We supply ready-made control sets to a large maker of model helicopter and aeroplane kits. We need a mini digital position servo with a disc on its output. It moves the swashplate or a control surface through a ball link, reversing many times a second. Pilots land in wet grass and sometimes hold a surface against steady air load.

The kit maker reopens our supply terms every year and compares us with others. We therefore want one servo that fits existing trays, linkages and receivers, assembles without hand fitting, and uses stock sizes for bought parts where possible.

The maker builds small drives. It has machining, sheet metal and assembly in house, and suppliers for castings, mouldings, springs, gears, heat treatment, plating and electronics.

| Need | Target or limit |
|---|---|
| Yearly volume | 20,000 |
| Stall torque at 6 V | 0.65 N m (6.6 kg cm) |
| Lasting torque | 0.22 N m, enough for a pull of 3.1 kg at a disc hole |
| Time for 60° at 6 V | 0.09 s |
| Travel under command | at least 60° each way |
| Mass with disc, without lead | at most 35 g |
| Tray cut-out | 36.5 x 15.5 mm; the lead goes through first |
| Tray fixings | four 4.2 mm rubber grommets, 43.2 x 7.6 mm apart |
| Length over the fixings | at most 55 mm |
| Depth below the tray face | at most 22 mm |
| Height above it, to the disc's upper face | at most 18 mm |
| Output | 25-tooth, 5.9 mm hobby spline with M3 centre screw |
| Disc | four M3 holes on a 14 mm circle |
| Supply and command | 4.8 to 6 V from the receiver; neutral at 1520 µs |
| Lead | at least 200 mm, three-contact plug at 2.54 mm |
| Weather | rain and wet grass, no immersion |

The designer's answer:

**What the ball link does to the output**

At stall, a link in a disc hole pulls with 0.65 N m / 7 mm = 93 N. That force turns the shaft and also bends it. The lasting load is a third of this. Sixty degrees in 0.09 s is 667°/s, or 111 rpm.

The cut-out fixes the case at 36 x 15 mm. A 12 mm motor is about the largest that stands upright in that width with a wall on each side. I take a coreless motor of 12 x 13 mm. An iron-cored one has a heavier rotor and cogs at its slots, which harms small, quick corrections. Under the drag of the gears it runs at about 20,500 rpm, so the reduction must be 20,500 / 111 = 185.

The motor gives 5.65 mN m at the 2.23 A that passes the bridge. With a gear efficiency of 0.7, still to be tested, the output gets 5.65 x 184.5 x 0.7 = 0.73 N m.

**Fitting 184.5 to 1 between two 15 mm sides**

Three meshes would be simpler. Each would need a ratio of about 5.7, or 40:7 at module 0.3. The second and third seven-tooth pinions would then have a 1.65 mm root, which leaves next to no wall round a 1.5 mm pin. So there are four meshes: 7:37, 9:35 and 9:35 at module 0.3, then 13:30 at module 0.4.

Five separate axes in a line would put motor and output 28.4 mm apart. With half a motor and half an output wheel added, that is 40.6 mm, too long for the case. I fold the train onto three axes in a row, 8.6 and 6.6 mm apart. Gears A and C share the centre pin. Gear B runs above the motor pinion on a pin in a bridge, and its hollow hub drops round that bridge to save height.

**Teeth and pins near their limits**

At stall the last three meshes carry 14, 54 and 108 N on faces 1.1, 2.7 and 3.9 mm wide. With a form factor of about 0.28, the last wheel's root sees 108 / (3.9 x 0.4 x 0.28) = 247 MPa. Plastic teeth would break. Steel for the wheels and the output shaft would add about 1.1 cm³ x 5 g/cm³ = 5.5 g and take an estimated 31 g past the limit of 35 g. The wheels are hard anodised 7075-T6 and their pinions hardened 42CrMo4; the motor's pinion is brass. Flank pressure is estimated at up to 1,200 MPa, above the limit of the aluminium, so stalls will wear the wheels.

A nine-tooth pinion has a 2.22 mm root. Its 1.53 mm bore leaves 0.34 mm of wall, so the pins can hardly be thicker than 1.5 mm. Both meshes push gear C the same way. Taken as point loads, they bend the centre pin with about 376 N mm, and 376 / 0.331 mm³ = 1,140 MPa. It must be a pin of 60 HRC.

**Carrying the shaft**

Taken at the disc's mid-thickness, the pull acts 6.65 mm above the upper bearing's middle, and the bearings are 12.65 mm apart. A ball that stands above the disc lengthens this lever. The upper one sees 142 N from the link and up to 53 N from the teeth. A plain bush there, at a friction of 0.15, would lose 195 N x 3 mm x 0.15 = 0.09 N m. Two ball bearings carry the shaft instead: 6 x 10 x 2.5 above and 4 x 7 x 2 below. The supplier must confirm the upper one's static rating.

**Where the motor's heat goes**

At the lasting torque the motor takes about 0.67 A through 2.45 ohm, or 1.1 W. At stall it is 2.23² x 2.45 = 12 W, so the controller cuts the drive to a third after about a second.

A plastic middle would keep the heat beside the motor. I make it of 6061-T6 and fill the 0.075 mm gap round the can with adhesive. The band's outside is only 1,130 mm², which in still air would rise about 100 K if it cooled alone. The rest of the case and moving air must help.

**Gear centres set by mouldings**

A moulded deck holds the lower bearing, both pins and the motor's register. Two pegs, one in a hole and one in a slot, set the top case to it. After hard coating, each mesh has about 0.025 mm of backlash. A seat 0.025 mm off takes 2 x 0.025 x tan 20° = 0.018 of that, so the seats need a position of 0.05 mm. The core pins must be corrected after trial shots. A wheel at its run-out limit takes another 0.011, and so does each pinion whose bore is at its limit. At the motor's mesh that makes 0.018 + 3 x 0.011 = 0.051 at worst, and the 0.03 mm play in gear A's bore gives back only 0.011. The mesh can then bind, so the backlash or these limits must be reset before release.

**Stops and feedback**

A lug under the output wheel meets two deck rails at 90° each way. On about 3.4 mm² the stall torque gives 45 MPa. The controller stops at 85°, so the lug is for mishandling. A 220° potentiometer sits directly below the shaft. A tight nylon coupling joins them, so play in the gears stays out of the reading.

**Water and wires**

Silicone seals lie in both case joints and pass inside the four screws, so the heads need no seals. Their 0.85 mm height is squeezed into 0.65 mm grooves. An O-ring seals the shaft, and a rubber grommet grips the lead's three cores. The board lies under the potentiometer. Its wires there are looped, so it can be swung out.

**Making 20,000 sets**

Top case, deck and cover are injection moulded in PA6-GF30, which asks for draft and walls near 1 mm. The middle is milled from flat bar, with corner radii for a small cutter. Gears are turned and hobbed; wheels A, B and C are broached to fit their pinions' teeth, so torque passes by shape. Bearings, pins, screws, O-ring, motor and potentiometer are bought.

**Assembly and service**

The motor and potentiometer are screwed under the deck, which goes onto the middle case. Gear A slides 1.05 mm sideways under the bridge before the centre pin is pressed in. Gear B, the output and gear C drop in from above. The top case closes over them, then the base, and four 20 mm screws clamp everything. With them out, the cover comes off the board; the centre screw and the disc must also come off before the top case can be lifted from the gears. The motor is glued and not meant to be replaced.

**Check against the brief**

- Stall torque: missed, because the wheels' flanks are loaded past their limit. The calculation gives 0.73 N m, but it rests on the assumed efficiency, and the upper bearing's rating is still to be confirmed. The overloaded wheels must become steel; their strength and mass have to be worked out, and their backlash without the hard coat.
- Lasting torque, 3.1 kg at a hole: to be tested for heat. The teeth see a third of their stall load, but flank pressure falls only with the root of it, to about 1,200 x √(0.22 / 0.65) = 700 MPa. The aluminium isn't shown to last at that, so the steel wheels must be worked out for this load too.
- 60° in 0.09 s: missed on paper. The estimated steady speed gives just 0.09 s, with no margin for run-up. The motor needs a faster winding, chosen with the run-up counted; its higher stall current, torque and heat must be checked.
- Reversing many times a second: not shown. The run-up at each reversal has to be worked out, and the wear of teeth, brushes and potentiometer tested.
- Travel: met by the mechanism, 90° each way to the stops; the 85° under command rests on the controller's program and is to be tested.
- Mass: met as drawn, 29.4 g nominal. The pieces add up to an estimated 31.3 g, of which the centre screw is 0.7 g. With steel wheels and shaft it is missed, at about 31.3 + 5.5 = 36.8 g, so more than 2 g must come off, as the 31.3 g is an estimate.
- Cut-out: met by the rigid case, 36 x 15 mm; to be tested for the soft grommet, which stands out 3 mm and must bend through.
- Fixings: met, four 4.2 mm holes at 43.2 x 7.6 mm.
- Length, depth and height: met at 49, 19.8 and 15.7 mm, against 55, 22 and 18. The height leaves 2.3 mm for the rubber grommets' flanges under the lugs.
- Spline, M3 centre screw and disc holes: met. The disc slides onto the spline by hand and would be loose without the screw, so each servo comes with an M3 x 5 fitted. It enters the shaft by 5 - 1.1 = 3.9 mm, and its head stands 2.4 mm above the disc.
- Plug: met, three contacts at 2.54 mm. Supply and command: to be tested with the finished board and its program, which is still to be written.
- Lead: met, about 225 mm.
- Rain and wet grass: to be tested.
- Stock bought parts: met for the bearings; missed for the motor, the potentiometer and the pins, which are cut to 13 and 9.5 mm; to be confirmed for the screws and O-ring. Does the buyer accept the three as specials, or shall we redraw the case round stock ones?
- Assembly without hand fitting: missed on paper, because a mesh can bind at its limits. The backlash or the limits must be reset, and the assembly then tested with the corrected moulds.
- 20,000 a year: not costed.

**What comes next**

The model below has none of these changes yet. All three hold up its release.

1. Settle the motor with its supplier.
2. Redraw and weigh the wheels, reset the gears' backlash or limits, and bring the servo under 35 g.
3. Get the buyer's answer on specials.

design.py (build123d, millimetres) builds the pieces and their assembly, and ends with product, the parts list, where each made piece names the folder of its shop programs. Its other words: bodies: what moves as one, the first standing still; joins: how the copies of a body hold; joints: a tree, each at 0 in the pose drawn; flexible: thin and springy; stops: copies that meet at the end of a range; couples: gears, screws, belts and cables; cables: drawn only; order: each copy with the way it comes from, and how far; show: about six seconds of the product at work; in_place: wound, tied or threaded where it sits; yearly: how many are made in a year; spec: the ratings, loads, sizes and flows of such a product; drives: what moves each axis; tools: tool points with their payload; tolerances: datums, sizes and fits that matter, by piece. Part 1 of 2:

FILE: design.py
"""Mini digital servo with a coreless motor, metal gears and a disc horn, meant for 6.6 kg cm and 0.09 s per 60 degrees at 6 V; both are still missed."""
from collections import namedtuple
from math import acos, asin, atan2, cos, degrees, pi, radians, sin, tan

from build123d import *


# Case: heights are measured from the base
LENGTH, WIDTH, CORNER_R = 36, 15, 0.6
WALL = 1
DRAFT = 0.6
COVER_TOP = 3.6
MIDDLE_TOP = 14.8
LEAD_IN = 0.3
TAB_PLAY, TAB_T, TAB_H, TAB_REACH, TAB_LEAD_IN = 0.1, 0.85, 1.2, 2.5, 0.2  # locating tabs of cover and deck

# Top case
LUG_Z, LUG_T, LUG_SPAN, LUG_R = 19.8, 2, 49, 0.9
LUG_PITCH_X, LUG_PITCH_Y, LUG_HOLE_D, LUG_SLOT, LUG_SLOT_R = 43.2, 7.6, 4.2, 2.7, 1
LUG_EDGE_R, LUG_TIP_R, LUG_BLEND_R = 0.2, 0.4, 0.4
SHOULDER_Z, LEDGE_Z, LEDGE_FROM, LEDGE_TO, LEDGE_STEP, LEDGE_LEAN = 25.3, 28.4, -10, 9.5, 0.9, 0.2
HUMP_TOP, HUMP_W, HUMP_FROM, HUMP_TO = 28.9, 13.2, -13.9, 14.2
HUMP_FOOT_FROM, HUMP_FOOT_TO, HUMP_FOOT_W, HUMP_END_WALL = -15.5, 16.2, 13.4, 0.7
PAD_FROM, PAD_TO, PAD_W, PAD_TOP, PAD_DRAFT = 2.4, 11.4, 13.15, 29.2, 3
PAD_RIM, PAD_RECESS, PAD_RECESS_R = 0.45, 0.15, 0.5
LABEL_L, LABEL_W, LABEL_T, LABEL_R = 7.6, 11.8, 0.1, 1
EDGE_R = 0.25
BOSS_D, BOSS_TOP_D, BOSS_TOP = 11.6, 11.2, 30.7  # round the output shaft, under the disc
CEILING = HUMP_TOP - WALL
RIB_T = 0.8

# Case screws and seals
SCREW_INSET = 1.9
SCREW_X, SCREW_Y = LENGTH / 2 - SCREW_INSET, WIDTH / 2 - SCREW_INSET
SCREW_D, SCREW_L, SCREW_HEAD_D, SCREW_HEAD_H = 1.6, 20, 3, 1.33
SCREW_HOLE_D, SCREW_PILOT_D, SCREW_PILOT_DEPTH = 1.8, 0.8 * SCREW_D, 6.5
NOTCH_R, NOTCH_OFFSET, NOTCH_H = 2.3, 0.5, 1.4
SEAL_W, SEAL_H, SEAL_LAND, GROOVE_W, GROOVE_DEPTH = 0.5, 0.85, 0.45, 0.7, 0.65  # the screws stand outside the seals
GROOVE_INSET = SEAL_LAND + GROOVE_W

# Gear train: four spur meshes on three axes, 184.5 to 1
Gear = namedtuple("Gear", "module teeth shift backlash topping", defaults=(0,))
PRESSURE_ANGLE, SHIFT, MOTOR_SHIFT = 20, 0.45, 0.5
PINION_BACKLASH, WHEEL_BACKLASH = 0.015, 0.035  # the wheels' hard coat takes up half of the sum
MOTOR_PINION, WHEEL_A = Gear(0.3, 7, MOTOR_SHIFT, PINION_BACKLASH, 0.11), Gear(0.3, 37, -MOTOR_SHIFT, WHEEL_BACKLASH)
PINION_A, WHEEL_B = Gear(0.3, 9, SHIFT, PINION_BACKLASH, 0.04), Gear(0.3, 35, -SHIFT, WHEEL_BACKLASH)
PINION_B, WHEEL_C = PINION_A, WHEEL_B
PINION_C, OUTPUT_WHEEL = Gear(0.4, 13, SHIFT, PINION_BACKLASH, 0.04), Gear(0.4, 30, -SHIFT, WHEEL_BACKLASH)
MESHES = [(OUTPUT_WHEEL, PINION_C), (WHEEL_C, PINION_B), (WHEEL_B, PINION_A), (WHEEL_A, MOTOR_PINION)]
SPLINE_TEETH, SPLINE_D, SPLINE_ROOT_D, SPLINE_LAND, SPLINE_FLANK = 25, 5.9, 5.3, 0.16, 35  # the 25T hobby servo spline, a V serration
OUTPUT_X = -6.5
CENTRE_X = OUTPUT_X + PINION_C.module * (PINION_C.teeth + OUTPUT_WHEEL.teeth) / 2
MOTOR_X = CENTRE_X + WHEEL_A.module * (WHEEL_A.teeth + MOTOR_PINION.teeth) / 2
TRAVEL, COMMAND_LIMIT = 90, 85  # each way: to the stops, and as far as the controller follows a pulse; the usual pulses command 60

# Heights in the train, from and to
MOTOR_PINION_Z = (15.5, 17.1)
WHEEL_A_Z, PINION_A_Z = (16.2, 16.9), (16.1, 18.85)
WHEEL_B_Z, PINION_B_Z = (17.35, 18.45), (20.1, 26.15)
WHEEL_C_Z, PINION_C_Z = (23.25, 25.95), (18.9, 26.2)
OUTPUT_WHEEL_Z = (18.9, 22.8)
CUP_D, CUP_TOP, CUP_BORE, CUP_ROOF, CUP_MOUTH_D, CUP_MOUTH_H = 6.4, 22.6, 4.2, 20.4, 5.4, 1.1  # the stepped hub of wheel B
STUB_D, SOCKET_D = 3.1, 2.3  # pinions A and B: topped teeth, pressed into a broached hole
STUB_C_D, SOCKET_C_D = 5.7, 4.7
PRESS, PRESS_IN_PLASTIC, KNURL_BITE = 0.02, 0.05, 0.04
GEAR_CHAMFER = 0.1

# Gear pins and their bushes: the centre pin is pressed into the deck bush, the outer pin moulded into the deck; their heads slip into the top bushes
PIN_D = 1.5
PINION_BORE, TOP_BUSH_BORE, DECK_BUSH_BORE = PIN_D + 0.03, PIN_D + 0.01, PIN_D - 0.01
CENTRE_PIN_L, OUTER_PIN_L, OUTER_PIN_Z = 13, 9.5, 18.15
BUSH_D, BUSH_L, BUSH_MOUTH, BUSH_BOSS_D = 3, 1.6, 0.2, 5
DECK_BUSH_FLANGE_D, DECK_BUSH_FLANGE_H = 3.8, 0.25

# Output shaft
Bearing = namedtuple("Bearing", "bore outside width ball balls")
UPPER_BEARING, UPPER_BEARING_Z = Bearing(6, 10, 2.5, 1.2, 10), 26.4
LOWER_BEARING, LOWER_BEARING_Z = Bearing(4, 7, 2, 0.9, 9), 14
UPPER_SEAT_D, LOWER_SEAT_D = UPPER_BEARING.outside - PRESS_IN_PLASTIC, LOWER_BEARING.outside - PRESS_IN_PLASTIC
UPPER_SHOULDER_D, LOWER_SHOULDER_D, STUB_LEAD_IN = 6.8, 4.7, 0.2
SHANK_W = 6.06  # what is left of the upper shoulder on the side of wheel C, which drops past it
END_PLAY = 0.2
STOP_W, STOP_R, STOP_Z, STOP_FILLET = 2, 5.15, 16.35, 2  # the stop lug under the output wheel
SPLINE_L, SPLINE_RELIEF_D, SPLINE_RELIEF_L = 3.4, 5.2, 0.7
HORN_THREAD, HORN_THREAD_DEPTH, HORN_THREAD_CHAMFER = 3, 5, 0.15
COUPLING_D, COUPLING_FLATS, COUPLING_H, COUPLING_GRIP, COUPLING_LEAD_IN = 3.2, 2.55, 2.2, 0.05, 0.12
DRIVE_PILOT_D, DRIVE_PILOT_DEPTH = 2.5, 3
SHAFT_SEAL_BORE, SHAFT_SEAL_CORD, SHAFT_SEAL_SEAT_D, SHAFT_SEAL_SEAT_H = 5.8, 0.8, 7.3, 1
SHAFT_HOLE_D = 6.3

# Deck
DECK_TOP, DECK_CLAMP = 16, 0.03  # the top case's bosses press so far onto it
PEG_X, PEG_Y, PEG_D, PEG_H, PEG_PLAY, PEG_SLOT_PLAY = 15.6, 2.4, 1.6, 2.4, 0.04, 0.3  # two pegs set the top case to the deck
PEG_BOSS_R, SLOT_BOSS_R = 1.6, 1.8
SPRUE_AT, SPRUE_D = (-14.8, 1.4), 1.6  # a stub that keeps the gate's scar off the fitted edges
BRIDGE_D, BRIDGE_BORE, BRIDGE_ROOF, BRIDGE_STEP, BRIDGE_NECK_D = 5, 3.3, 17.35, 18.1, 3.6
TIP_ROOM = 0.25
GEAR_A_SLIDE = 1.05  # gear A is slid this far under the bridge
RAIL_FROM, RAIL_TO, RAIL_INNER, RAIL_TOP, RACE_PLAY = -11, -1.2, 3.2, 18.5, 0.15
BEARING_FLOOR_T, BEARING_FLOOR_D, SEAT_MOUTH = 0.8, 6, 0.15
SENSOR_BOSS_D, SENSOR_WEB_L, SENSOR_WEB_W = 3.4, 1, 2
DECK_DRAFT = 0.1  # on the radius of posts

# Middle case, inside
MIDDLE_WALL, POCKET_FROM, POCKET_R, NOSE_W, END_SLOT_W = 1.2, -13.4, 2.2, 6, 7
MOTOR_PLAY, MOTOR_WALL = 0.15, 0.9  # the play is filled with adhesive, which leads the motor's heat into the case

# Motor: a 1213 coreless motor, screwed up against the deck
MOTOR_D, MOTOR_L, MOTOR_SHAFT_D, MOTOR_NOSE_D, MOTOR_NOSE_H, NOSE_PLAY = 12, 13, 1, 4.2, 0.5, 0.04
MOTOR_PINION_BORE = 0.99
MOTOR_SCREW_Y, MOTOR_SCREW_L, MOTOR_SCREW_PITCH, MOTOR_SCREW_HEAD_D, MOTOR_SCREW_HEAD_H = 4.5, 2, 0.35, 3.2, 1.3
MOTOR_SCREW_RECESS_W, MOTOR_SCREW_RECESS_H = 3.4, 0.4
MOTOR_TAG_Y, MOTOR_TAG_L, MOTOR_TAG_W, MOTOR_TAG_H = 3, 1.6, 1, 0.3
CAN_WALL, CAN_FRONT, CAN_CAP, CAN_R, SLEEVE_D, SLEEVE_L, SLEEVE_PLAY, AIR_GAP = 1, 1.5, 1.3, 0.3, 3, 8, 0.02, 0.15
MAGNET_D = 8
WINDING_DISC_T, COMMUTATOR_D, COMMUTATOR_L = 0.8, 2, 1

# Potentiometer
POT_D, POT_H, POT_TOP, POT_EAR_T, POT_EAR_R, POT_EAR_ANGLE = 9, 4, 13.1, 0.8, 6.35, 140
POT_SHAFT_D, POT_SHAFT_FLATS, POT_SHAFT_L, POT_SHAFT_CHAMFER = 2, 1.4, 2.9, 0.3
POT_TAG_R, POT_TAG_PITCH, POT_TAG_H = 3, 2, 0.8
POT_SCREW_L, POT_PILOT_DEPTH = 6, 5.45

# Bottom cover and board
FLOOR_T, COVER_WALL, BASE_R, LIP_GAP = 0.9, 1.6, 0.4, 3.6  # the groove's lip is broken beside the motor
BOARD_T, BOARD_FROM, BOARD_TO, BOARD_W = 0.8, -15.3, 2.2, 11.5
BOARD_Z = COVER_TOP - BOARD_T
BOARD_PLAY = 0.15
SIDE_TAB_X, SIDE_TAB_L = -6.5, 2.4
BOARD_REST_X, BOARD_REST_L, BOARD_REST_Y = (-11.5, 0), 1.6, 5.1
LEAD_PAD_X, LEAD_PAD_PITCH = -13.2, 1.7
MOTOR_PAD_X, MOTOR_PAD_Y = 0.9, 1
POT_PAD_X = -12.1

# Disc horn
DISC_D, DISC_T, DISC_TOP, DISC_CHAMFER = 20, 2.4, 35.5, 0.3
DISC_HOLE_CIRCLE, DISC_THREAD, DISC_COUNTERSINK, DISC_CENTRE_D, DISC_CENTRE_CHAMFER = 14, 3, 3.3, 3.3, 0.2
DISC_TURN = 360 / SPLINE_TEETH
HUB_D, HUB_L, HUB_BORE, HUB_WEB, HUB_RELIEF_D, HUB_RELIEF_L = 9, 4.4, 5.4, 1.1, 6.1, 0.5
HORN_SCREW_L, HORN_SCREW_HEAD_D, HORN_SCREW_HEAD_H = 5, 5.6, 2.4
SOCKET_TIP_D, SOCKET_FLANK_PLAY = 5.96, 0.012  # it slides onto the spline by hand
SHAFT_TOP = DISC_TOP - HUB_WEB  # the disc's web lies on the end of the shaft

# Lead, grommet and plug
CORE_D, LEAD_Z = 1.2, 1.95
WIRE_D = 0.7  # to motor and potentiometer
WIRE_LOOP = [((-11.3, 8.5), (-1, 0.3)), ((-13.8, 10), (-1, 0)), ((-16, 7.8), (0, -1)), ((-16, 6.2), (0, -1)), ((-13.8, 4), (1, 0))]  # x and z, and the heading there
WIRE_LOOP_PITCH = 1.4
GROMMET_NOSE_L, GROMMET_W, GROMMET_NOTCH_W, GROMMET_FLANGE_W, GROMMET_FLANGE_T, GROMMET_LIP = 3, 5.8, 4.6, 5.6, 0.8, 0.4  # behind the case
GROMMET_TIP_W, GROMMET_TIP_H, GROMMET_R = 5.2, 2.9, 0.6
GROMMET_SQUEEZE, GROMMET_HOLE_D, GROMMET_HOLE_PITCH = 0.12, 1.05, 1
PLUG_L, PLUG_W, PLUG_T, PLUG_PITCH, PLUG_GRIP_L = 14, 7.9, 2.6, 2.54, 4.6  # the JR servo plug
PLUG_AT, PLUG_HEADING = (-33.3, -16.5, PLUG_W / 2), -100
TIE_AT, TIE_W, TIE_H, TIE_T, TIE_TURN_W = (-32.2, -11.6, 5.2), 6.2, 3.8, 0.3, 1.5

UP = (Align.CENTER, Align.CENTER, Align.MIN)
DOWN = (Align.CENTER, Align.CENTER, Align.MAX)
SCREW_SPOTS = [(i * SCREW_X, j * SCREW_Y) for i in (-1, 1) for j in (-1, 1)]
NOTCH_SPOTS = [(i * (SCREW_X + NOTCH_OFFSET), j * (SCREW_Y + NOTCH_OFFSET)) for i in (-1, 1) for j in (-1, 1)]
POT_SCREW_SPOTS = [(OUTPUT_X + i * POT_EAR_R * cos(radians(POT_EAR_ANGLE)), i * POT_EAR_R * sin(radians(POT_EAR_ANGLE))) for i in (-1, 1)]
PEG_SPOTS = [(i * PEG_X, i * PEG_Y) for i in (1, -1)]
MOTOR_SCREW_SPOTS = [(MOTOR_X, j * MOTOR_SCREW_Y) for j in (-1, 1)]
POT_BOTTOM = POT_TOP - POT_H
BUSH_Z = UPPER_BEARING_Z


def level(z):
    return Plane.XY.offset(z)


def polar(radius, angle):
    return radius * cos(angle), radius * sin(angle)


def tip_d(gear):
    return gear.module * (gear.teeth + 2 + 2 * gear.shift) - gear.topping


def root_d(gear):
    return gear.module * (gear.teeth - 2.5 + 2 * gear.shift)


def gear_outline(gear, outside=None, inside=None):
    """Involute teeth, the first on +x, between two diameters: tip and root if none are given."""
    pressure = radians(PRESSURE_ANGLE)
    base = gear.module * gear.teeth / 2 * cos(pressure)
    tip, root = (outside or tip_d(gear)) / 2, (inside or root_d(gear)) / 2
    foot = max(base, root)

    def half_tooth(radius):
        roll = acos(min(base / radius, 1))
        thickness = pi / 2 + 2 * gear.shift * tan(pressure) - gear.backlash / gear.module
        return thickness / gear.teeth + tan(pressure) - pressure - tan(roll) + roll

    pitch = 2 * pi / gear.teeth
    edges = []
    for at in (k * pitch for k in range(gear.teeth)):
        for side in (-1, 1):
            flank = [polar(r, at + side * half_tooth(r)) for r in (foot, (foot + tip) / 2, tip)]
            edges.append(Edge.make_three_point_arc(*flank))
            if foot > root:
                edges.append(Edge.make_line(polar(root, at + side * half_tooth(foot)), flank[0]))
        edges.append(Edge.make_three_point_arc(*(polar(tip, at + side * half_tooth(tip)) for side in (-1, 0, 1))))
        edges.append(Edge.make_three_point_arc(polar(root, at + half_tooth(foot)), polar(root, at + pitch / 2), polar(root, at + pitch - half_tooth(foot))))
    return Face(Wire(edges))


def turned(profile):
    """The section of a round piece, from (diameter, height) corners."""
    with BuildSketch(Plane.XZ) as section:
        Polygon(*[(d / 2, z) for d, z in profile], align=None)
    return section.sketch


def case_outline(z):
    with BuildSketch(level(z)) as outline:
        RectangleRounded(LENGTH, WIDTH, CORNER_R)
    return outline.sketch


def joint_outline(z, inset):
    """A line so far inside the rim of the case, which passes as far inside the four screw holes."""
    notch, turn = SCREW_HOLE_D / 2 + inset, SCREW_INSET - inset
    side_end, end_top = SCREW_X - notch - turn, SCREW_Y - notch - turn
    with BuildSketch(level(z)) as outline:
        with BuildLine():
            Line((SCREW_X + turn, 0), (SCREW_X + turn, end_top))
            CenterArc((SCREW_X, end_top), turn, 0, 90)
            CenterArc((SCREW_X, SCREW_Y), notch, 270, -90)
            CenterArc((side_end, SCREW_Y), turn, 0, 90)
            Line((side_end, SCREW_Y + turn), (0, SCREW_Y + turn))
            mirror(about=Plane.XZ)
            mirror(about=Plane.YZ)
        make_face()
    return outline.sketch


def side_profile(drop):
    """The top case from the side, with its sloping shoulders."""
    end = LENGTH / 2
    with BuildSketch(Plane.XZ) as profile:
        Polygon((-end, 0), (end, 0), (end, SHOULDER_Z - drop), (LEDGE_TO + LEDGE_LEAN - drop, LEDGE_Z - LEDGE_STEP - drop), (LEDGE_TO - drop, LEDGE_Z - drop),
                (LEDGE_FROM, LEDGE_Z - drop), (-end, SHOULDER_Z - drop), align=None)
    return profile.sketch


def hump_sections(inset):
    """The foot and the top of the hump over the gears."""
    sections = []
    for z, start, end, width in ((SHOULDER_Z, HUMP_FOOT_FROM, HUMP_FOOT_TO, HUMP_FOOT_W), (HUMP_TOP, HUMP_FROM, HUMP_TO, HUMP_W)):
        with BuildSketch(level(z - inset)) as section:
            with Locations(((start + end) / 2, 0)):
                Rectangle(end - start - 2 * inset * HUMP_END_WALL, width - 2 * inset)
        sections.append(section.sketch)
    return sections


def top_case_skin():
    """The top case before it is hollowed."""
    with BuildPart() as skin:
        extrude(case_outline(LUG_Z), LEDGE_Z - LUG_Z + 1, taper=DRAFT)
        extrude(side_profile(0), WIDTH, both=True, mode=Mode.INTERSECT)
        fillet(skin.edges().filter_by(lambda e: e.bounding_box().min.Z > SHOULDER_Z - 0.1), EDGE_R)
        extrude(case_outline(LUG_Z), MIDDLE_TOP - LUG_Z, taper=DRAFT)
        with BuildPart():
            loft(hump_sections(0))
            fillet(edges().filter_by(lambda e: e.bounding_box().max.Z > HUMP_TOP - 0.1), EDGE_R)

        # Label pad and output boss
        with BuildSketch(level(HUMP_TOP - EDGE_R)):
            with Locations(((PAD_FROM + PAD_TO) / 2, 0)):
                Rectangle(PAD_TO - PAD_FROM, PAD_W)
        extrude(amount=PAD_TOP - HUMP_TOP + EDGE_R, taper=PAD_DRAFT)
        with BuildSketch(level(PAD_TOP)):
            with Locations(((PAD_FROM + PAD_TO) / 2, 0)):
                RectangleRounded(PAD_TO - PAD_FROM - 2 * PAD_RIM, HUMP_W - 2 * PAD_RIM, PAD_RECESS_R)
        extrude(amount=-PAD_RECESS, mode=Mode.SUBTRACT)
        with Locations((OUTPUT_X, 0, HUMP_TOP)):
            Cone(BOSS_D / 2, BOSS_TOP_D / 2, BOSS_TOP - HUMP_TOP, align=UP)

        # Mounting lugs, with keyholes for rubber grommets, and the blends at their roots
        lug_top = LUG_Z + LUG_T
        with BuildPart() as lugs:
            with BuildSketch(level(LUG_Z)):
                RectangleRounded(LUG_SPAN, WIDTH, LUG_R)
            extrude(amount=LUG_T, taper=DRAFT)
            with BuildSketch(level(LUG_Z)) as keyholes:
                with GridLocations(LUG_PITCH_X, LUG_PITCH_Y, 2, 2):
                    Circle(LUG_HOLE_D / 2)
                with GridLocations(LUG_SPAN, LUG_PITCH_Y, 2, 2):
                    Rectangle(LUG_SPAN - LUG_PITCH_X, LUG_SLOT)
                fillet(keyholes.vertices().filter_by(lambda v: LUG_PITCH_X / 2 + 1 < abs(v.X) < LUG_SPAN / 2), LUG_SLOT_R)
            extrude(amount=LUG_T, mode=Mode.SUBTRACT)
            fillet(lugs.edges().filter_by(lambda e: e.bounding_box().size.Z > LUG_T / 2 and abs(e.center().X) > LUG_SPAN / 2 - 0.1 and abs(e.center().Y) < WIDTH / 2 - 1.5 * LUG_R), LUG_TIP_R)
            fillet(lugs.edges().group_by(Axis.Z)[-1], LUG_EDGE_R)
        root = LENGTH / 2 - (LUG_T + LUG_BLEND_R) * tan(radians(DRAFT))
        with BuildSketch(Plane.XZ):
            with Locations((0, lug_top)):
                Rectangle(2 * (root + LUG_BLEND_R), 2 * LUG_BLEND_R)
            with Locations((0, lug_top + LUG_BLEND_R)):
                with GridLocations(2 * (root + LUG_BLEND_R), 0, 2, 1):
                    Circle(LUG_BLEND_R, mode=Mode.SUBTRACT)
        extrude(amount=WIDTH / 2 - CORNER_R, both=True)
    return skin.part


def make_top_case():
    bearing_top, on_deck = UPPER_BEARING_Z + UPPER_BEARING.width, DECK_TOP - DECK_CLAMP
    with BuildPart() as case:
        add(top_case_skin())

        # The gear room, less what stands in it
        with BuildPart(mode=Mode.SUBTRACT):
            extrude(side_profile(WALL), WIDTH, both=True)
            loft(hump_sections(WALL))
            extrude(joint_outline(MIDDLE_TOP, WALL), LEDGE_Z - MIDDLE_TOP, taper=DRAFT, mode=Mode.INTERSECT)
            with BuildSketch(level(on_deck)):
                for end, radius in ((1, PEG_BOSS_R), (-1, SLOT_BOSS_R)):
                    with Locations((end * LENGTH / 2, end * WIDTH / 2)):
                        RectangleRounded(LENGTH - 2 * (PEG_X - radius), WIDTH - 2 * (PEG_Y - radius), radius)
            extrude(amount=CEILING - on_deck, taper=-DRAFT, mode=Mode.SUBTRACT)
            with BuildSketch(level(UPPER_BEARING_Z)):
                with Locations((OUTPUT_X, 0)):
                    Circle(UPPER_BEARING.outside / 2 + WALL)
                    Rectangle(UPPER_BEARING.bore + WALL, WIDTH)
                with Locations((CENTRE_X, 0), (MOTOR_X, 0)):
                    Circle(BUSH_BOSS_D / 2)
                    Rectangle(RIB_T, WIDTH)
                with Locations(((OUTPUT_X + MOTOR_X) / 2, 0)):
                    Rectangle(MOTOR_X - OUTPUT_X, BUSH_D)
            extrude(amount=CEILING - UPPER_BEARING_Z, mode=Mode.SUBTRACT)

        # With the edge of the deck, this rebate forms the groove of the upper seal
        extrude(joint_outline(MIDDLE_TOP, SEAL_LAND), GROOVE_DEPTH, mode=Mode.SUBTRACT)

        # Seats of the upper bearing and the shaft seal
        with BuildPart(mode=Mode.PRIVATE) as seat:
            revolve(turned([(0, UPPER_BEARING_Z), (UPPER_SEAT_D + 2 * LEAD_IN, UPPER_BEARING_Z), (UPPER_SEAT_D, UPPER_BEARING_Z + LEAD_IN),
                            (UPPER_SEAT_D, bearing_top), (SHAFT_SEAL_SEAT_D + 2 * GEAR_CHAMFER, bearing_top), (SHAFT_SEAL_SEAT_D, bearing_top + GEAR_CHAMFER),
                            (SHAFT_SEAL_SEAT_D, bearing_top + SHAFT_SEAL_SEAT_H), (SHAFT_HOLE_D, bearing_top + SHAFT_SEAL_SEAT_H), (SHAFT_HOLE_D, BOSS_TOP), (0, BOSS_TOP)]))
        with Locations((OUTPUT_X, 0)):
            add(seat.part, mode=Mode.SUBTRACT)
        with Locations((CENTRE_X, 0, BUSH_Z), (MOTOR_X, 0, BUSH_Z)):
            Cylinder(BUSH_D / 2, BUSH_L, align=UP, mode=Mode.SUBTRACT)

        # A hole and a slot for the deck's pegs, and the holes of the case screws
        with BuildSketch(level(on_deck)):
            with Locations(PEG_SPOTS[0]):
                Circle((PEG_D + PEG_PLAY) / 2)
            with Locations(PEG_SPOTS[1]):
                SlotCenterToCenter(PEG_SLOT_PLAY, PEG_D + PEG_PLAY, rotation=degrees(atan2(PEG_Y, PEG_X)))
        extrude(amount=SCREW_PILOT_DEPTH, mode=Mode.SUBTRACT)
        chamfer([edge for face in case.faces().filter_by_position(Axis.Z, on_deck - 0.01, on_deck + 0.01) for hole in face.inner_wires() for edge in hole.edges()], TAB_LEAD_IN)
        with Locations(*[(x, y, DECK_TOP) for x, y in SCREW_SPOTS]):
            Cylinder(SCREW_HOLE_D / 2, DECK_TOP - MIDDLE_TOP, align=DOWN, mode=Mode.SUBTRACT)
            Cone(SCREW_HOLE_D / 2, SCREW_PILOT_D / 2, LEAD_IN, align=UP, mode=Mode.SUBTRACT)
            Cylinder(SCREW_PILOT_D / 2, SCREW_PILOT_DEPTH, align=UP, mode=Mode.SUBTRACT)
    return case.part


def end_slot(inset=0):
    """The opening of the middle case beyond the motor."""
    with BuildSketch() as slot:
        with Locations(((MOTOR_X + LENGTH / 2 - MIDDLE_WALL) / 2, 0)):
            RectangleRounded(LENGTH / 2 - MIDDLE_WALL - MOTOR_X - 2 * inset, END_SLOT_W - 2 * inset, POCKET_R - inset)
    return slot.sketch


def end_nose(inset=0):
    """The opening of the middle case between the two screws at the lead end."""
    with BuildSketch() as nose:
        with Locations(((OUTPUT_X - LENGTH / 2 + MIDDLE_WALL) / 2, 0)):
            RectangleRounded(LENGTH / 2 - MIDDLE_WALL + OUTPUT_X - 2 * inset, NOSE_W - 2 * inset, POCKET_R - inset)
    return nose.sketch


def end_tab(opening, z):
    """A curved tab that locates in an end of the middle case."""
    with BuildSketch(level(z)) as tab:
        add(opening(TAB_PLAY))
        add(opening(TAB_PLAY + TAB_T), mode=Mode.SUBTRACT)
        Rectangle(LENGTH - 2 * (MIDDLE_WALL + TAB_REACH), WIDTH, mode=Mode.SUBTRACT)
    return tab.sketch


def board_pocket():
    """The room for board and potentiometer in the middle case."""
    with BuildSketch() as pocket:
        with Locations(((POCKET_FROM + MOTOR_X) / 2, 0)):
            Rectangle(MOTOR_X - POCKET_FROM, WIDTH - 2 * MIDDLE_WALL)
        with Locations((MOTOR_X, 0)):
            Circle(MOTOR_D / 2 + MOTOR_WALL, mode=Mode.SUBTRACT)
        fillet(pocket.vertices().filter_by(lambda v: abs(v.Y) > NOSE_W), POCKET_R)
        add(end_nose())
        fillet(pocket.vertices().filter_by(lambda v: abs(v.X - POCKET_FROM) + abs(abs(v.Y) - NOSE_W / 2) < 0.01), WALL)
    return pocket.sketch


def make_middle_case():
    height = MIDDLE_TOP - COVER_TOP
    with BuildPart() as middle:
        extrude(case_outline(0), height)
        extrude(board_pocket(), height, mode=Mode.SUBTRACT)
        extrude(end_slot(), height, mode=Mode.SUBTRACT)
        with Locations((MOTOR_X, 0, height)):
            Hole((MOTOR_D + MOTOR_PLAY) / 2)
            Cone((MOTOR_D + MOTOR_PLAY) / 2, (MOTOR_D + MOTOR_PLAY) / 2 + LEAD_IN, LEAD_IN, align=DOWN, mode=Mode.SUBTRACT)
        with Locations(*SCREW_SPOTS):
            Hole(SCREW_HOLE_D / 2)
    return middle.part


def deck_window():
    """The steel that forms the room for the motor pinion, and the side where wheel A reaches it."""
    with BuildPart() as window:
        with BuildSketch(level(MIDDLE_TOP)):
            with Locations((MOTOR_X, 0)):
                Circle(BRIDGE_D / 2 + TIP_ROOM)
            with Locations((CENTRE_X, 0)):
                Circle(tip_d(WHEEL_A) / 2 + TIP_ROOM, mode=Mode.INTERSECT)
            with Locations((MOTOR_X, 0)):
                Circle(BRIDGE_BORE / 2)
        extrude(amount=BRIDGE_ROOF - MIDDLE_TOP)
    return window.part


def make_deck():
    floor, nose_r = LOWER_BEARING_Z - BEARING_FLOOR_T, (MOTOR_NOSE_D + NOSE_PLAY) / 2
    with BuildPart() as deck:
        extrude(joint_outline(MIDDLE_TOP, GROOVE_INSET), DECK_TOP - MIDDLE_TOP)
        for opening in (end_slot, end_nose):
            extrude(end_tab(opening, MIDDLE_TOP), -TAB_H)
        chamfer(deck.edges().group_by(Axis.Z)[0], TAB_LEAD_IN)
        with Locations(*[(x, y, DECK_TOP) for x, y in PEG_SPOTS]):
            Cylinder(PEG_D / 2, PEG_H, align=UP)
        chamfer(deck.edges().group_by(Axis.Z)[-1], LEAD_IN)
        with Locations((*SPRUE_AT, DECK_TOP)):
            Cone(SPRUE_D / 2 + DECK_DRAFT, SPRUE_D / 2, PINION_B_Z[0] - DECK_TOP, align=UP)

        # Bridge over the motor pinion, which carries the outer pin
        with Locations((MOTOR_X, 0, DECK_TOP)):
            Cylinder(BRIDGE_D / 2, BRIDGE_STEP - DECK_TOP, align=UP)
        with Locations((CENTRE_X - GEAR_A_SLIDE, 0, DECK_TOP)):
            Cylinder(tip_d(WHEEL_A) / 2 + RACE_PLAY, BRIDGE_STEP - DECK_TOP, align=UP, mode=Mode.SUBTRACT)
        with Locations((MOTOR_X, 0, DECK_TOP)):
            Cone(BRIDGE_NECK_D / 2 + DECK_DRAFT, BRIDGE_NECK_D / 2, PINION_B_Z[0] - DECK_TOP, align=UP)
        add(deck_window(), mode=Mode.SUBTRACT)
        with Locations((MOTOR_X, 0, OUTER_PIN_Z)):
            add(make_pin(PIN_D, OUTER_PIN_L), mode=Mode.SUBTRACT)

        # Register for the motor's nose, and the seats of its two screws
        with Locations((MOTOR_X, 0, MIDDLE_TOP)):
            Cylinder(nose_r, MOTOR_NOSE_H + GEAR_CHAMFER, align=UP, mode=Mode.SUBTRACT)
            Cone(nose_r + SEAT_MOUTH, nose_r, SEAT_MOUTH, align=UP, mode=Mode.SUBTRACT)
        with BuildSketch(level(DECK_TOP)):
            with Locations((MOTOR_X, 0)):
                with GridLocations(0, WIDTH, 1, 2):
                    SlotCenterToCenter(WIDTH - 2 * MOTOR_SCREW_Y, MOTOR_SCREW_RECESS_W, rotation=90)
        extrude(amount=-MOTOR_SCREW_RECESS_H, mode=Mode.SUBTRACT)
        with Locations(*[(x, y, DECK_TOP) for x, y in MOTOR_SCREW_SPOTS]):
            Hole(SCREW_HOLE_D / 2)

        # Two rails: the race of the lug under the output wheel ends in them, and the lug meets them with its flat sides
        with BuildSketch(level(DECK_TOP)):
            with Locations(((RAIL_FROM + RAIL_TO) / 2, 0)):
                Rectangle(RAIL_TO - RAIL_FROM, WIDTH - 2 * GROOVE_INSET)
            Rectangle(LENGTH, 2 * RAIL_INNER, mode=Mode.SUBTRACT)
            with BuildSketch(mode=Mode.SUBTRACT):
                with Locations((OUTPUT_X, 0)):
                    Circle(STOP_R + 2 * RACE_PLAY)
                with Locations((OUTPUT_X + STOP_W / 2, 0)):
                    Rectangle(LENGTH, WIDTH, align=(Align.MAX, Align.CENTER), mode=Mode.INTERSECT)
            with Locations((OUTPUT_X, 0)):
                Circle(LOWER_SEAT_D / 2 + SEAT_MOUTH, mode=Mode.SUBTRACT)
            with Locations((CENTRE_X, 0)):
                SlotCenterToCenter(2 * GEAR_A_SLIDE, tip_d(WHEEL_A) + 2 * RACE_PLAY, mode=Mode.SUBTRACT)
        extrude(amount=RAIL_TOP - DECK_TOP)

        # Seats of the lower bearing and the centre bush
        with Locations((OUTPUT_X, 0, MIDDLE_TOP)):
            Cylinder(POT_D / 2, MIDDLE_TOP - floor, align=DOWN)
        with Locations((OUTPUT_X, 0, DECK_TOP)):
            CounterBoreHole(BEARING_FLOOR_D / 2, LOWER_SEAT_D / 2, DECK_TOP - LOWER_BEARING_Z)
            Cone(LOWER_SEAT_D / 2, LOWER_SEAT_D / 2 + SEAT_MOUTH, LEAD_IN, align=DOWN, mode=Mode.SUBTRACT)
        with Locations((CENTRE_X, 0, DECK_TOP)):
            CounterBoreHole(BUSH_D / 2, DECK_BUSH_FLANGE_D / 2 + 0.1, DECK_TOP - PINION_A_Z[0] + DECK_BUSH_FLANGE_H)

        # Bosses for the potentiometer's screws
        with Locations(*[(x, y, POT_BOTTOM + POT_EAR_T) for x, y in POT_SCREW_SPOTS]):
            Cone(SENSOR_BOSS_D / 2 - DECK_DRAFT, SENSOR_BOSS_D / 2, MIDDLE_TOP - POT_BOTTOM - POT_EAR_T, align=UP)
            Cylinder(SCREW_PILOT_D / 2, POT_PILOT_DEPTH, align=UP, mode=Mode.SUBTRACT)
        with Locations(Location((OUTPUT_X, 0, MIDDLE_TOP), POT_EAR_ANGLE)):
            with GridLocations(POT_D + 0.4, 0, 2, 1):
                Box(SENSOR_WEB_L, SENSOR_WEB_W, MIDDLE_TOP - floor, align=DOWN)
    return deck.part


def cover_skin():
    """The bottom cover before it is hollowed."""
    with BuildPart() as skin:
        extrude(case_outline(COVER_TOP), -COVER_TOP, taper=DRAFT)
        fillet(skin.edges().group_by(Axis.Z)[0], BASE_R)
        with Locations(*NOTCH_SPOTS):
            Cone(NOTCH_R + 0.05, NOTCH_R, NOTCH_H, align=UP, mode=Mode.SUBTRACT)
    return skin.part


def grommet_neck(x, height, swell=1):
    """The section of the grommet's notch, from its floor up; the round corners lead the grommet in."""
    with BuildSketch(Plane.YZ.offset(x)) as neck:
        with Locations((0, height / 2)):
            Rectangle(GROMMET_NOTCH_W * swell, height * swell)
        fillet(neck.vertices().group_by(Axis.Y)[0], GROMMET_R)
    return neck.sketch


def make_bottom_cover():
    ledge, tab_h = COVER_TOP - GROOVE_DEPTH, COVER_TOP + TAB_H - FLOOR_T
    with BuildPart() as cover:
        add(cover_skin())

        # The room, and the groove that holds the lower seal; the corners are solid from the screw heads to the middle case
        with BuildSketch(level(FLOOR_T)):
            add(joint_outline(0, COVER_WALL))
            with Locations((LENGTH / 2, 0)):
                Rectangle(2 * (MIDDLE_WALL + TAB_REACH), WIDTH, mode=Mode.SUBTRACT)
            add(end_slot(TAB_PLAY + TAB_T))
            with Locations((MOTOR_X, 0)):
                Circle(MOTOR_D / 2 + MOTOR_PLAY)
        extrude(amount=COVER_TOP - FLOOR_T, mode=Mode.SUBTRACT)
        with BuildSketch(level(ledge)):
            add(joint_outline(0, SEAL_LAND))
            add(joint_outline(0, GROOVE_INSET), mode=Mode.SUBTRACT)
            with Locations((MOTOR_X, 0)):
                Rectangle(LIP_GAP, WIDTH - 2 * SEAL_LAND)
        extrude(amount=GROOVE_DEPTH, mode=Mode.SUBTRACT)

        # Notch for the grommet, tabs that enter the middle case, and rests for the board
        with Locations((0, 0, FLOOR_T)):
            add(extrude(grommet_neck(-LENGTH / 2, COVER_TOP), COVER_WALL, mode=Mode.PRIVATE), mode=Mode.SUBTRACT)
        extrude(end_tab(end_slot, FLOOR_T), tab_h)
        with Locations(*[(SIDE_TAB_X, side * (WIDTH / 2 - MIDDLE_WALL - TAB_PLAY - TAB_T / 2), FLOOR_T) for side in (-1, 1)]):
            Box(SIDE_TAB_L, TAB_T, tab_h, align=UP)
        chamfer(cover.edges().group_by(Axis.Z)[-1], TAB_LEAD_IN)
        with Locations(*[(x, side * (BOARD_REST_Y + WALL / 2), FLOOR_T) for x in BOARD_REST_X for side in (-1, 1)]):
            Box(BOARD_REST_L, WALL, BOARD_Z - FLOOR_T, align=UP)
        with Locations(*[(x, y, NOTCH_H) for x, y in SCREW_SPOTS]):
            Cylinder(SCREW_HOLE_D / 2, COVER_TOP, align=UP, mode=Mode.SUBTRACT)
    return cover.part


def board_outline():
    with BuildSketch() as outline:
        with Locations(((BOARD_FROM + BOARD_TO) / 2, 0)):
            Rectangle(BOARD_TO - BOARD_FROM, BOARD_W)
        with Locations(*SCREW_SPOTS):
            Circle(SCREW_HOLE_D / 2 + COVER_WALL + BOARD_PLAY, mode=Mode.SUBTRACT)
        with Locations(*[(SIDE_TAB_X, side * (WIDTH / 2 - MIDDLE_WALL - TAB_PLAY)) for side in (-1, 1)]):
            RectangleRounded(SIDE_TAB_L + 4 * BOARD_PLAY, 2 * (TAB_T + BOARD_PLAY), 0.5, mode=Mode.SUBTRACT)
    return outline.sketch


def make_board():
    with BuildPart() as board:
        extrude(board_outline(), BOARD_T)
    return board.part


def lead_hole(x):
    """Three lobes, which follow the lead's cores and grip them."""
    with BuildSketch(Plane.YZ.offset(x)) as hole:
        with Locations((0, LEAD_Z - FLOOR_T)):
            with GridLocations(GROMMET_HOLE_PITCH, 0, 3, 1):
                Circle(GROMMET_HOLE_D / 2)
    return hole.sketch


def make_grommet():
    """Drawn free: its neck is squeezed into the cover's notch. The wall of the case is at x = 0."""
    height = COVER_TOP - FLOOR_T
    with BuildPart() as grommet:
        with BuildSketch(Plane.YZ):
            with Locations((0, height / 2)):
                RectangleRounded(GROMMET_W, height + 2 * GROMMET_LIP, GROMMET_R)
        with BuildSketch(Plane.YZ.offset(-GROMMET_NOSE_L)):
            with Locations((0, height / 2)):
                RectangleRounded(GROMMET_TIP_W, GROMMET_TIP_H, GROMMET_R)
        loft()

        # The neck is stepped like the cover's rim, so that the case seal runs over it
        for start, end, room in ((0, SEAL_LAND, height), (SEAL_LAND, GROOVE_INSET, height - GROOVE_DEPTH), (GROOVE_INSET, COVER_WALL, height)):
            extrude(grommet_neck(start, room, 1 / (1 - GROMMET_SQUEEZE)), end - start)
        with Locations((COVER_WALL, 0, 0)):
            Box(GROMMET_FLANGE_T, GROMMET_FLANGE_W, height, align=(Align.MIN, Align.CENTER, Align.MIN))
        extrude(lead_hole(0), GROMMET_NOSE_L, both=True, mode=Mode.SUBTRACT)
    return grommet.part


def make_case_seal():
    """Moulded to the shape of its groove."""
    inset = SEAL_LAND + GROOVE_W / 2
    with BuildPart() as seal:
        with BuildSketch(Plane.YZ):
            with Locations((WIDTH / 2 - inset, 0)):
                SlotOverall(SEAL_H, SEAL_W, rotation=90)
        sweep(path=joint_outline(0, inset).wire())
    return seal.part


def make_label():
    with BuildPart() as label:
        with BuildSketch():
            RectangleRounded(LABEL_L, LABEL_W, LABEL_R)
        extrude(amount=LABEL_T)
    return label.part


def serration(outside, inside, play=0):
    """The straight flanks of the 25T spline between two diameters, the first tooth on +x; play widens each tooth on both flanks."""
    flank, pitch = radians(SPLINE_FLANK), 2 * pi / SPLINE_TEETH
    from_axis = SPLINE_LAND / 2 * cos(flank) + SPLINE_D / 2 * sin(flank) + play
    corners = [polar(d / 2, k * pitch + side * (asin(2 * from_axis / d) - flank))
               for k in range(SPLINE_TEETH) for side, d in ((-1, inside), (-1, outside), (1, outside), (1, inside))]
    return Face(Wire.make_polygon(corners))


def horn_socket():
    return serration(SOCKET_TIP_D, SPLINE_ROOT_D, SOCKET_FLANK_PLAY)


def make_disc_horn():
    """The top face is at z = 0. The socket ends in a relief for the broach, under the web."""
    c, relief = DISC_CHAMFER, -HUB_WEB - HUB_RELIEF_L
    with BuildPart() as disc:
        revolve(turned([(DISC_CENTRE_D + 2 * DISC_CENTRE_CHAMFER, 0), (DISC_D - 2 * c, 0), (DISC_D, -c), (DISC_D, c - DISC_T), (DISC_D - 2 * c, -DISC_T), (HUB_D, -DISC_T),
                        (HUB_D, c - HUB_L), (HUB_D - 2 * c, -HUB_L), (HUB_BORE + 2 * c, -HUB_L), (HUB_BORE, c - HUB_L), (HUB_BORE, relief),
                        (HUB_RELIEF_D, relief), (HUB_RELIEF_D, -HUB_WEB), (DISC_CENTRE_D, -HUB_WEB), (DISC_CENTRE_D, -DISC_CENTRE_CHAMFER)]))
        extrude(level(-HUB_L) * horn_socket(), HUB_L + relief, dir=(0, 0, 1), mode=Mode.SUBTRACT)
        with PolarLocations(DISC_HOLE_CIRCLE / 2, 4):
            CounterSinkHole(DISC_THREAD / 2, DISC_COUNTERSINK / 2, counter_sink_angle=90)
    return disc.part


def output_profile():
    """The round faces of the output gear, at its height in the case."""
    c, wheel, (low, high) = GEAR_CHAMFER, tip_d(OUTPUT_WHEEL), OUTPUT_WHEEL_Z
    stub, journal, spline_foot = LOWER_BEARING.bore, UPPER_BEARING.bore, SHAFT_TOP - SPLINE_L
    lower_seat, upper_seat, relief = LOWER_BEARING_Z + LOWER_BEARING.width, UPPER_BEARING_Z - END_PLAY, spline_foot - SPLINE_RELIEF_L
    return [(0, LOWER_BEARING_Z), (stub - 2 * STUB_LEAD_IN, LOWER_BEARING_Z), (stub, LOWER_BEARING_Z + STUB_LEAD_IN), (stub, lower_seat), (LOWER_SHOULDER_D, lower_seat),
            (LOWER_SHOULDER_D, low), (wheel - 2 * c, low), (wheel, low + c), (wheel, high - c), (wheel - 2 * c, high),
            (UPPER_SHOULDER_D, high), (UPPER_SHOULDER_D, upper_seat), (journal, upper_seat), (journal, relief - LEAD_IN), (journal - 2 * LEAD_IN, relief),
            (SPLINE_RELIEF_D, relief), (SPLINE_RELIEF_D, spline_foot), (SPLINE_D, spline_foot), (SPLINE_D, SHAFT_TOP - LEAD_IN), (SPLINE_D - 2 * LEAD_IN, SHAFT_TOP), (0, SHAFT_TOP)]


def gaps_round(outline, diameter, z):
    """What a cutter takes from a round blank to leave this outline."""
    with BuildSketch(level(z)) as gaps:
        Circle(diameter / 2 + 1)
        add(outline, mode=Mode.SUBTRACT)
    return gaps.sketch


def tooth_gaps(gear, z):
    return gaps_round(gear_outline(gear, tip_d(gear) + 0.02), tip_d(gear), z)


def stop_lug(reach):
    """The lug under the output wheel, on -x, with the shank that it grows from."""
    with BuildSketch() as lug:
        Circle(LOWER_SHOULDER_D / 2)
        Rectangle(reach, STOP_W, align=(Align.MAX, Align.CENTER))
        fillet(lug.vertices().filter_by(lambda v: -LOWER_SHOULDER_D / 2 < v.X < 0), STOP_FILLET)
    return lug.sketch


def coupling_outline(z, oversize=0):
    with BuildSketch(level(z)) as outline:
        Circle((COUPLING_D + oversize) / 2)
        Rectangle(2 * COUPLING_D, COUPLING_FLATS + oversize, mode=Mode.INTERSECT)
    return outline.sketch


def make_sensor_coupling():
    """Tight in the output gear and on the potentiometer's flats, so that the feedback has no lost motion."""
    with BuildPart() as coupling:
        extrude(coupling_outline(0, COUPLING_GRIP), COUPLING_H)
        with BuildSketch():
            Circle(POT_SHAFT_D / 2)
            Rectangle(POT_SHAFT_D, POT_SHAFT_FLATS - COUPLING_GRIP, mode=Mode.INTERSECT)
        extrude(amount=COUPLING_H, mode=Mode.SUBTRACT)
        chamfer(coupling.edges().group_by(Axis.Z)[0] + coupling.edges().group_by(Axis.Z)[-1], COUPLING_LEAD_IN)
    return coupling.part


def make_output_gear():
    low, high = OUTPUT_WHEEL_Z
    with BuildPart() as gear:
        revolve(turned(output_profile()))
        extrude(tooth_gaps(OUTPUT_WHEEL, low), high - low, mode=Mode.SUBTRACT)
        extrude(gaps_round(serration(SPLINE_D + 0.02, SPLINE_ROOT_D), SPLINE_D, SHAFT_TOP), -SPLINE_L, mode=Mode.SUBTRACT)

        # The stop lug, and the upper shoulder, which is left only where wheel C never meets it
        with BuildSketch(level(STOP_Z)):
            add(stop_lug(STOP_R + 1))
            Circle(STOP_R, mode=Mode.INTERSECT)
        extrude(amount=low - STOP_Z)
        with BuildSketch(level(high)):
            Circle(UPPER_SHOULDER_D / 2 + 1)
            with Locations((-UPPER_SHOULDER_D / 2, 0)):
                SlotCenterToCenter(UPPER_SHOULDER_D, SHANK_W, mode=Mode.SUBTRACT)
        extrude(amount=UPPER_BEARING_Z - END_PLAY - high, mode=Mode.SUBTRACT)

        with Locations((0, 0, SHAFT_TOP)):
            CounterSinkHole(HORN_THREAD / 2, HORN_THREAD / 2 + HORN_THREAD_CHAMFER, HORN_THREAD_DEPTH, 90)
        extrude(coupling_outline(LOWER_BEARING_Z), COUPLING_H, mode=Mode.SUBTRACT)
        with Locations((0, 0, LOWER_BEARING_Z)):
            Cylinder(DRIVE_PILOT_D / 2, DRIVE_PILOT_DEPTH, align=UP, mode=Mode.SUBTRACT)
    return gear.part


def pinion_profile(gear, span, bore, stub_d=None, step=None, stub_below=True):
    """The turned blank of a pinion; its stub runs from the step to one end."""
    (low, high), tip, c = span, tip_d(gear), GEAR_CHAMFER
    bottom, top = (stub_d or tip, tip) if stub_below else (tip, stub_d)
    shoulder = [(bottom, step), (top, step)] if stub_d else []
    return [(bore, low), (bottom - 2 * c, low), (bottom, low + c), *shoulder, (top, high - c), (top - 2 * c, high), (bore, high)]


MOTOR_PINION_BLANK = pinion_profile(MOTOR_PINION, MOTOR_PINION_Z, MOTOR_PINION_BORE)
PINION_A_BLANK = pinion_profile(PINION_A, PINION_A_Z, PINION_BORE, STUB_D, WHEEL_A_Z[1])
PINION_B_BLANK = pinion_profile(PINION_B, PINION_B_Z, PINION_BORE, STUB_D, CUP_TOP)
PINION_C_BLANK = pinion_profile(PINION_C, PINION_C_Z, PINION_BORE, STUB_C_D, WHEEL_C_Z[0], stub_below=False)


def pinion(gear, span, blank):
    # Teeth and bores are too small to grind, so the steel pinions run as hardened and tumbled
    with BuildPart() as piece:
        revolve(turned(blank))
        extrude(tooth_gaps(gear, span[0]), span[1] - span[0], mode=Mode.SUBTRACT)
    return piece.part


def make_motor_pinion():
    return pinion(MOTOR_PINION, MOTOR_PINION_Z, MOTOR_PINION_BLANK)


def make_pinion_a():
    return pinion(PINION_A, PINION_A_Z, PINION_A_BLANK)


def make_pinion_b():
    return pinion(PINION_B, PINION_B_Z, PINION_B_BLANK)


def make_pinion_c():
    return pinion(PINION_C, PINION_C_Z, PINION_C_BLANK)


def pinion_socket(gear, stub_d, smallest):
    """The broached hole of a wheel, which grips the topped teeth of its pinion."""
    return gear_outline(gear._replace(backlash=gear.backlash + PRESS), stub_d - PRESS, smallest)


def flat_wheel(gear, span, socket):
    low, high = span
    with BuildPart() as wheel:
        extrude(level(low) * gear_outline(gear), high - low, dir=(0, 0, 1))
        extrude(level(low) * socket, high - low, dir=(0, 0, 1), mode=Mode.SUBTRACT)
    return wheel.part


def make_wheel_a():
    return flat_wheel(WHEEL_A, WHEEL_A_Z, pinion_socket(PINION_A, STUB_D, SOCKET_D))


def make_wheel_c():
    return flat_wheel(WHEEL_C, WHEEL_C_Z, pinion_socket(PINION_C, STUB_C_D, SOCKET_C_D))


def make_wheel_b():
    """A wheel with a hollow hub, which runs round the bridge of the deck."""
    low, high = WHEEL_B_Z
    with BuildPart() as wheel:
        extrude(level(low) * gear_outline(WHEEL_B), high - low, dir=(0, 0, 1))
        with Locations((0, 0, low)):
            Cylinder(CUP_D / 2, CUP_TOP - low, align=UP)
            Cylinder(CUP_MOUTH_D / 2, CUP_MOUTH_H, align=UP, mode=Mode.SUBTRACT)
            Cylinder(CUP_BORE / 2, CUP_ROOF - low, align=UP, mode=Mode.SUBTRACT)
        extrude(level(CUP_ROOF) * pinion_socket(PINION_B, STUB_D, SOCKET_D), CUP_TOP - CUP_ROOF, dir=(0, 0, 1), mode=Mode.SUBTRACT)
    return wheel.part


def top_bush_profile():
    bore, outside = TOP_BUSH_BORE, BUSH_D + KNURL_BITE
    return [(bore + 2 * BUSH_MOUTH, 0), (outside - 2 * GEAR_CHAMFER, 0), (outside, GEAR_CHAMFER), (outside, BUSH_L - LEAD_IN), (outside - 2 * LEAD_IN, BUSH_L), (bore, BUSH_L), (bore, BUSH_MOUTH)]


def deck_bush_profile():
    bore, outside, top = DECK_BUSH_BORE, BUSH_D + KNURL_BITE, PINION_A_Z[0] - MIDDLE_TOP
    under = top - DECK_BUSH_FLANGE_H
    return [(bore, 0), (outside - 2 * BUSH_MOUTH, 0), (outside, BUSH_MOUTH), (outside, under), (DECK_BUSH_FLANGE_D, under), (DECK_BUSH_FLANGE_D, top), (bore, top)]


def make_top_bush():
    with BuildPart() as bush:
        revolve(turned(top_bush_profile()))
    return bush.part


def make_deck_bush():
    with BuildPart() as bush:
        revolve(turned(deck_bush_profile()))
    return bush.part


# Bought pieces
def make_pin(diameter, length):
    with BuildPart() as pin:
        Cylinder(diameter / 2, length, align=UP)
        chamfer(pin.edges().filter_by(GeomType.CIRCLE), diameter / 10)
    return pin.part


def make_inner_ring(bearing):
    track = (bearing.bore + bearing.outside) / 4
    with BuildPart() as ring:
        Cylinder(track - 0.4 * bearing.ball, bearing.width, align=UP)
        Hole(bearing.bore / 2)
        with Locations((0, 0, bearing.width / 2)):
            Torus(track, bearing.ball / 2 + 0.01, mode=Mode.SUBTRACT)
    return ring.part


def make_outer_ring(bearing):
    track = (bearing.bore + bearing.outside) / 4
    with BuildPart() as ring:
        Cylinder(bearing.outside / 2, bearing.width, align=UP)
        Hole(track + 0.35 * bearing.ball)
        with Locations((0, 0, bearing.width / 2)):
            with PolarLocations(track, bearing.balls, 10):
                Sphere(bearing.ball / 2, rotation=(0, 0, 180))
    return ring.part

def make_motor():
    """The can, with its bearing sleeve, two tapped holes and the brush cap; the front face is at z = 0."""
    with BuildPart() as motor:
        Cylinder(MOTOR_D / 2, MOTOR_L, align=DOWN)
        fillet(motor.edges().filter_by(GeomType.CIRCLE), CAN_R)
        Cylinder(MOTOR_NOSE_D / 2, MOTOR_NOSE_H, align=UP)
        chamfer(motor.edges().group_by(Axis.Z)[-1], GEAR_CHAMFER)
        with Locations((0, 0, -CAN_FRONT)):
            Cylinder(MOTOR_D / 2 - CAN_WALL, MOTOR_L - CAN_FRONT - CAN_CAP, align=DOWN, mode=Mode.SUBTRACT)
            Cylinder(SLEEVE_D / 2, SLEEVE_L, align=DOWN)
        with Locations((0, 0, -MOTOR_L)):
            with GridLocations(0, 2 * MOTOR_TAG_Y, 1, 2):
                Box(MOTOR_TAG_L, MOTOR_TAG_W, MOTOR_TAG_H, align=DOWN)
        with Locations((0, 0, MOTOR_NOSE_H)):
            Hole((MOTOR_SHAFT_D + SLEEVE_PLAY) / 2, MOTOR_NOSE_H + CAN_FRONT + SLEEVE_L)
        with GridLocations(0, 2 * MOTOR_SCREW_Y, 1, 2):
            Hole(SCREW_D / 2, CAN_FRONT)
    return motor.part


def make_motor_magnet():
    """It stands still on the can's bearing sleeve."""
    with BuildPart() as magnet:
        with BuildSketch(level(-CAN_FRONT - SLEEVE_L)):
            Circle(MAGNET_D / 2)
            Circle(SLEEVE_D / 2, mode=Mode.SUBTRACT)
        extrude(amount=SLEEVE_L - AIR_GAP)
    return magnet.part


def make_motor_winding():
    """The self-supporting copper cup between magnet and can, with its commutator."""
    inside, outside = MAGNET_D + 2 * AIR_GAP, MOTOR_D - 2 * (CAN_WALL + AIR_GAP)
    rim, floor = -CAN_FRONT - 2 * AIR_GAP, -CAN_FRONT - SLEEVE_L - AIR_GAP
    under = floor - WINDING_DISC_T
    with BuildPart() as winding:
        revolve(turned([(MOTOR_SHAFT_D, floor), (inside, floor), (inside, rim), (outside, rim), (outside, under), (COMMUTATOR_D, under),
                        (COMMUTATOR_D, under - COMMUTATOR_L), (MOTOR_SHAFT_D, under - COMMUTATOR_L)]))
    return winding.part


def make_motor_shaft():
    with BuildPart() as shaft:
        with Locations((0, 0, MOTOR_PINION_Z[1] - MIDDLE_TOP)):
            Cylinder(MOTOR_SHAFT_D / 2, MOTOR_PINION_Z[1] - MIDDLE_TOP + MOTOR_L - CAN_CAP - AIR_GAP, align=DOWN)
        chamfer(shaft.edges().group_by(Axis.Z)[-1], 0.1)
    return shaft.part


def make_potentiometer():
    """The top face is at z = 0."""
    with BuildPart() as pot:
        Cylinder(POT_D / 2, POT_H, align=DOWN)
        Cylinder(BEARING_FLOOR_D / 2 - 0.05, 0.6, align=UP)
        with BuildSketch(level(-POT_H)):
            SlotCenterToCenter(2 * POT_EAR_R, SENSOR_BOSS_D, rotation=POT_EAR_ANGLE)
            with PolarLocations(POT_EAR_R, 2, POT_EAR_ANGLE):
                Circle(SCREW_HOLE_D / 2, mode=Mode.SUBTRACT)
        extrude(amount=POT_EAR_T)
        with Locations((-POT_TAG_R, 0, -POT_H)):
            with GridLocations(0, POT_TAG_PITCH, 1, 3):
                Box(0.3, 0.9, POT_TAG_H, align=DOWN)
        with Locations((0, 0, 0.6)):
            Hole(POT_SHAFT_D / 2 + 0.02, POT_H)
    return pot.part


def make_potentiometer_shaft():
    flat, c = POT_SHAFT_FLATS / 2, POT_SHAFT_CHAMFER
    with BuildPart() as shaft:
        with Locations((0, 0, POT_SHAFT_L)):
            Cylinder(POT_SHAFT_D / 2, POT_SHAFT_L + POT_H - 0.65, align=DOWN)
        with BuildSketch(Plane.YZ):
            Polygon((flat, 0.65), (POT_SHAFT_D, 0.65), (POT_SHAFT_D, POT_SHAFT_L), (flat - c, POT_SHAFT_L), (flat, POT_SHAFT_L - c), align=None)
            mirror(about=Plane.YZ)
        extrude(amount=POT_SHAFT_D, both=True, mode=Mode.SUBTRACT)
    return shaft.part


def make_screw(length, head_d, head_h, tip_d, tip_l, d=SCREW_D):
    """A pan head with a cross recess."""
    size = d / SCREW_D
    with BuildPart() as screw:
        revolve(turned([(0, -length), (tip_d, -length), (d, tip_l - length), (d, 0), (head_d, 0), (head_d, head_h), (0, head_h)]))
        fillet(screw.edges().group_by(Axis.Z)[-1], 0.55)
        with BuildSketch(level(head_h)):
            Rectangle(1.7 * size, 0.4 * size)
            Rectangle(0.4 * size, 1.7 * size)
        extrude(amount=-0.8 * size, mode=Mode.SUBTRACT)
    return screw.part


def make_tapping_screw(length):
    return make_screw(length, SCREW_HEAD_D, SCREW_HEAD_H, 0.3, 0.8 * SCREW_D)


def make_motor_screw():
    return make_screw(MOTOR_SCREW_L, MOTOR_SCREW_HEAD_D, MOTOR_SCREW_HEAD_H, 1.2, 0.2)


def make_centre_screw():
    return make_screw(HORN_SCREW_L, HORN_SCREW_HEAD_D, HORN_SCREW_HEAD_H, 2.4, 0.3, HORN_THREAD)


def make_o_ring(bore, cord):
    # Drawn free and round; its seat squeezes it by a fifth
    with BuildPart() as ring:
        Torus((bore + cord) / 2, cord / 2)
    return ring.part


def make_plug():
    """The wires enter at x = 0."""
    along = (Align.MIN, Align.CENTER, Align.CENTER)
    with BuildPart() as plug:
        Box(PLUG_L, PLUG_T - 0.2, PLUG_W - 0.2, align=along)
        chamfer(plug.edges().filter_by(Axis.X).group_by(Axis.Y)[0], 0.4)
        Box(PLUG_GRIP_L, PLUG_T, PLUG_W, align=along)
        for z in (-PLUG_PITCH, 0, PLUG_PITCH):
            with Locations((0, 0, z)):
                Box(2, 1.7, 1.7, align=along, mode=Mode.SUBTRACT)
            with Locations((PLUG_L - 5, 0, z)):
                Box(5, 0.9, 0.9, align=along, mode=Mode.SUBTRACT)
            with Locations((PLUG_L - 7.5, -PLUG_T / 2, z)):
                Box(2, 1, 1.3, align=along, mode=Mode.SUBTRACT)
    return plug.part


def make_twist_tie():
    neck_l, tail_l, steps = 3.2, 7.5, 9
    with BuildPart() as tie:
        for turn in (-1, 0, 1):
            grown = 0.1 * (turn == 0)
            with BuildSketch(Plane.XZ.rotated((0, 0, 8)).offset(turn * (TIE_TURN_W - 0.15))):
                RectangleRounded(TIE_W + 2 * (TIE_T + grown), TIE_H + 2 * (TIE_T + grown), 1 + grown)
                RectangleRounded(TIE_W + 2 * grown, TIE_H + 2 * grown, 0.7 + grown, mode=Mode.SUBTRACT)
            extrude(amount=TIE_TURN_W / 2, both=True)
        for step in range(steps + 1):
            with BuildSketch(Plane.YZ.offset(TIE_W / 2 + 0.2 + step * neck_l / steps)):
                Ellipse(1, 0.55, rotation=step * 270 / steps)
        loft()
        for heading, lean in ((70, 25), (59, -20)):
            with Locations(Pos(TIE_W / 2 + neck_l - 0.3, 0, 0) * Rot(0, 0, heading) * Rot(lean, 0, 0)):
                Box(tail_l, TIE_TURN_W, TIE_T, align=(Align.MIN, Align.CENTER, Align.CENTER))
    return tie.part
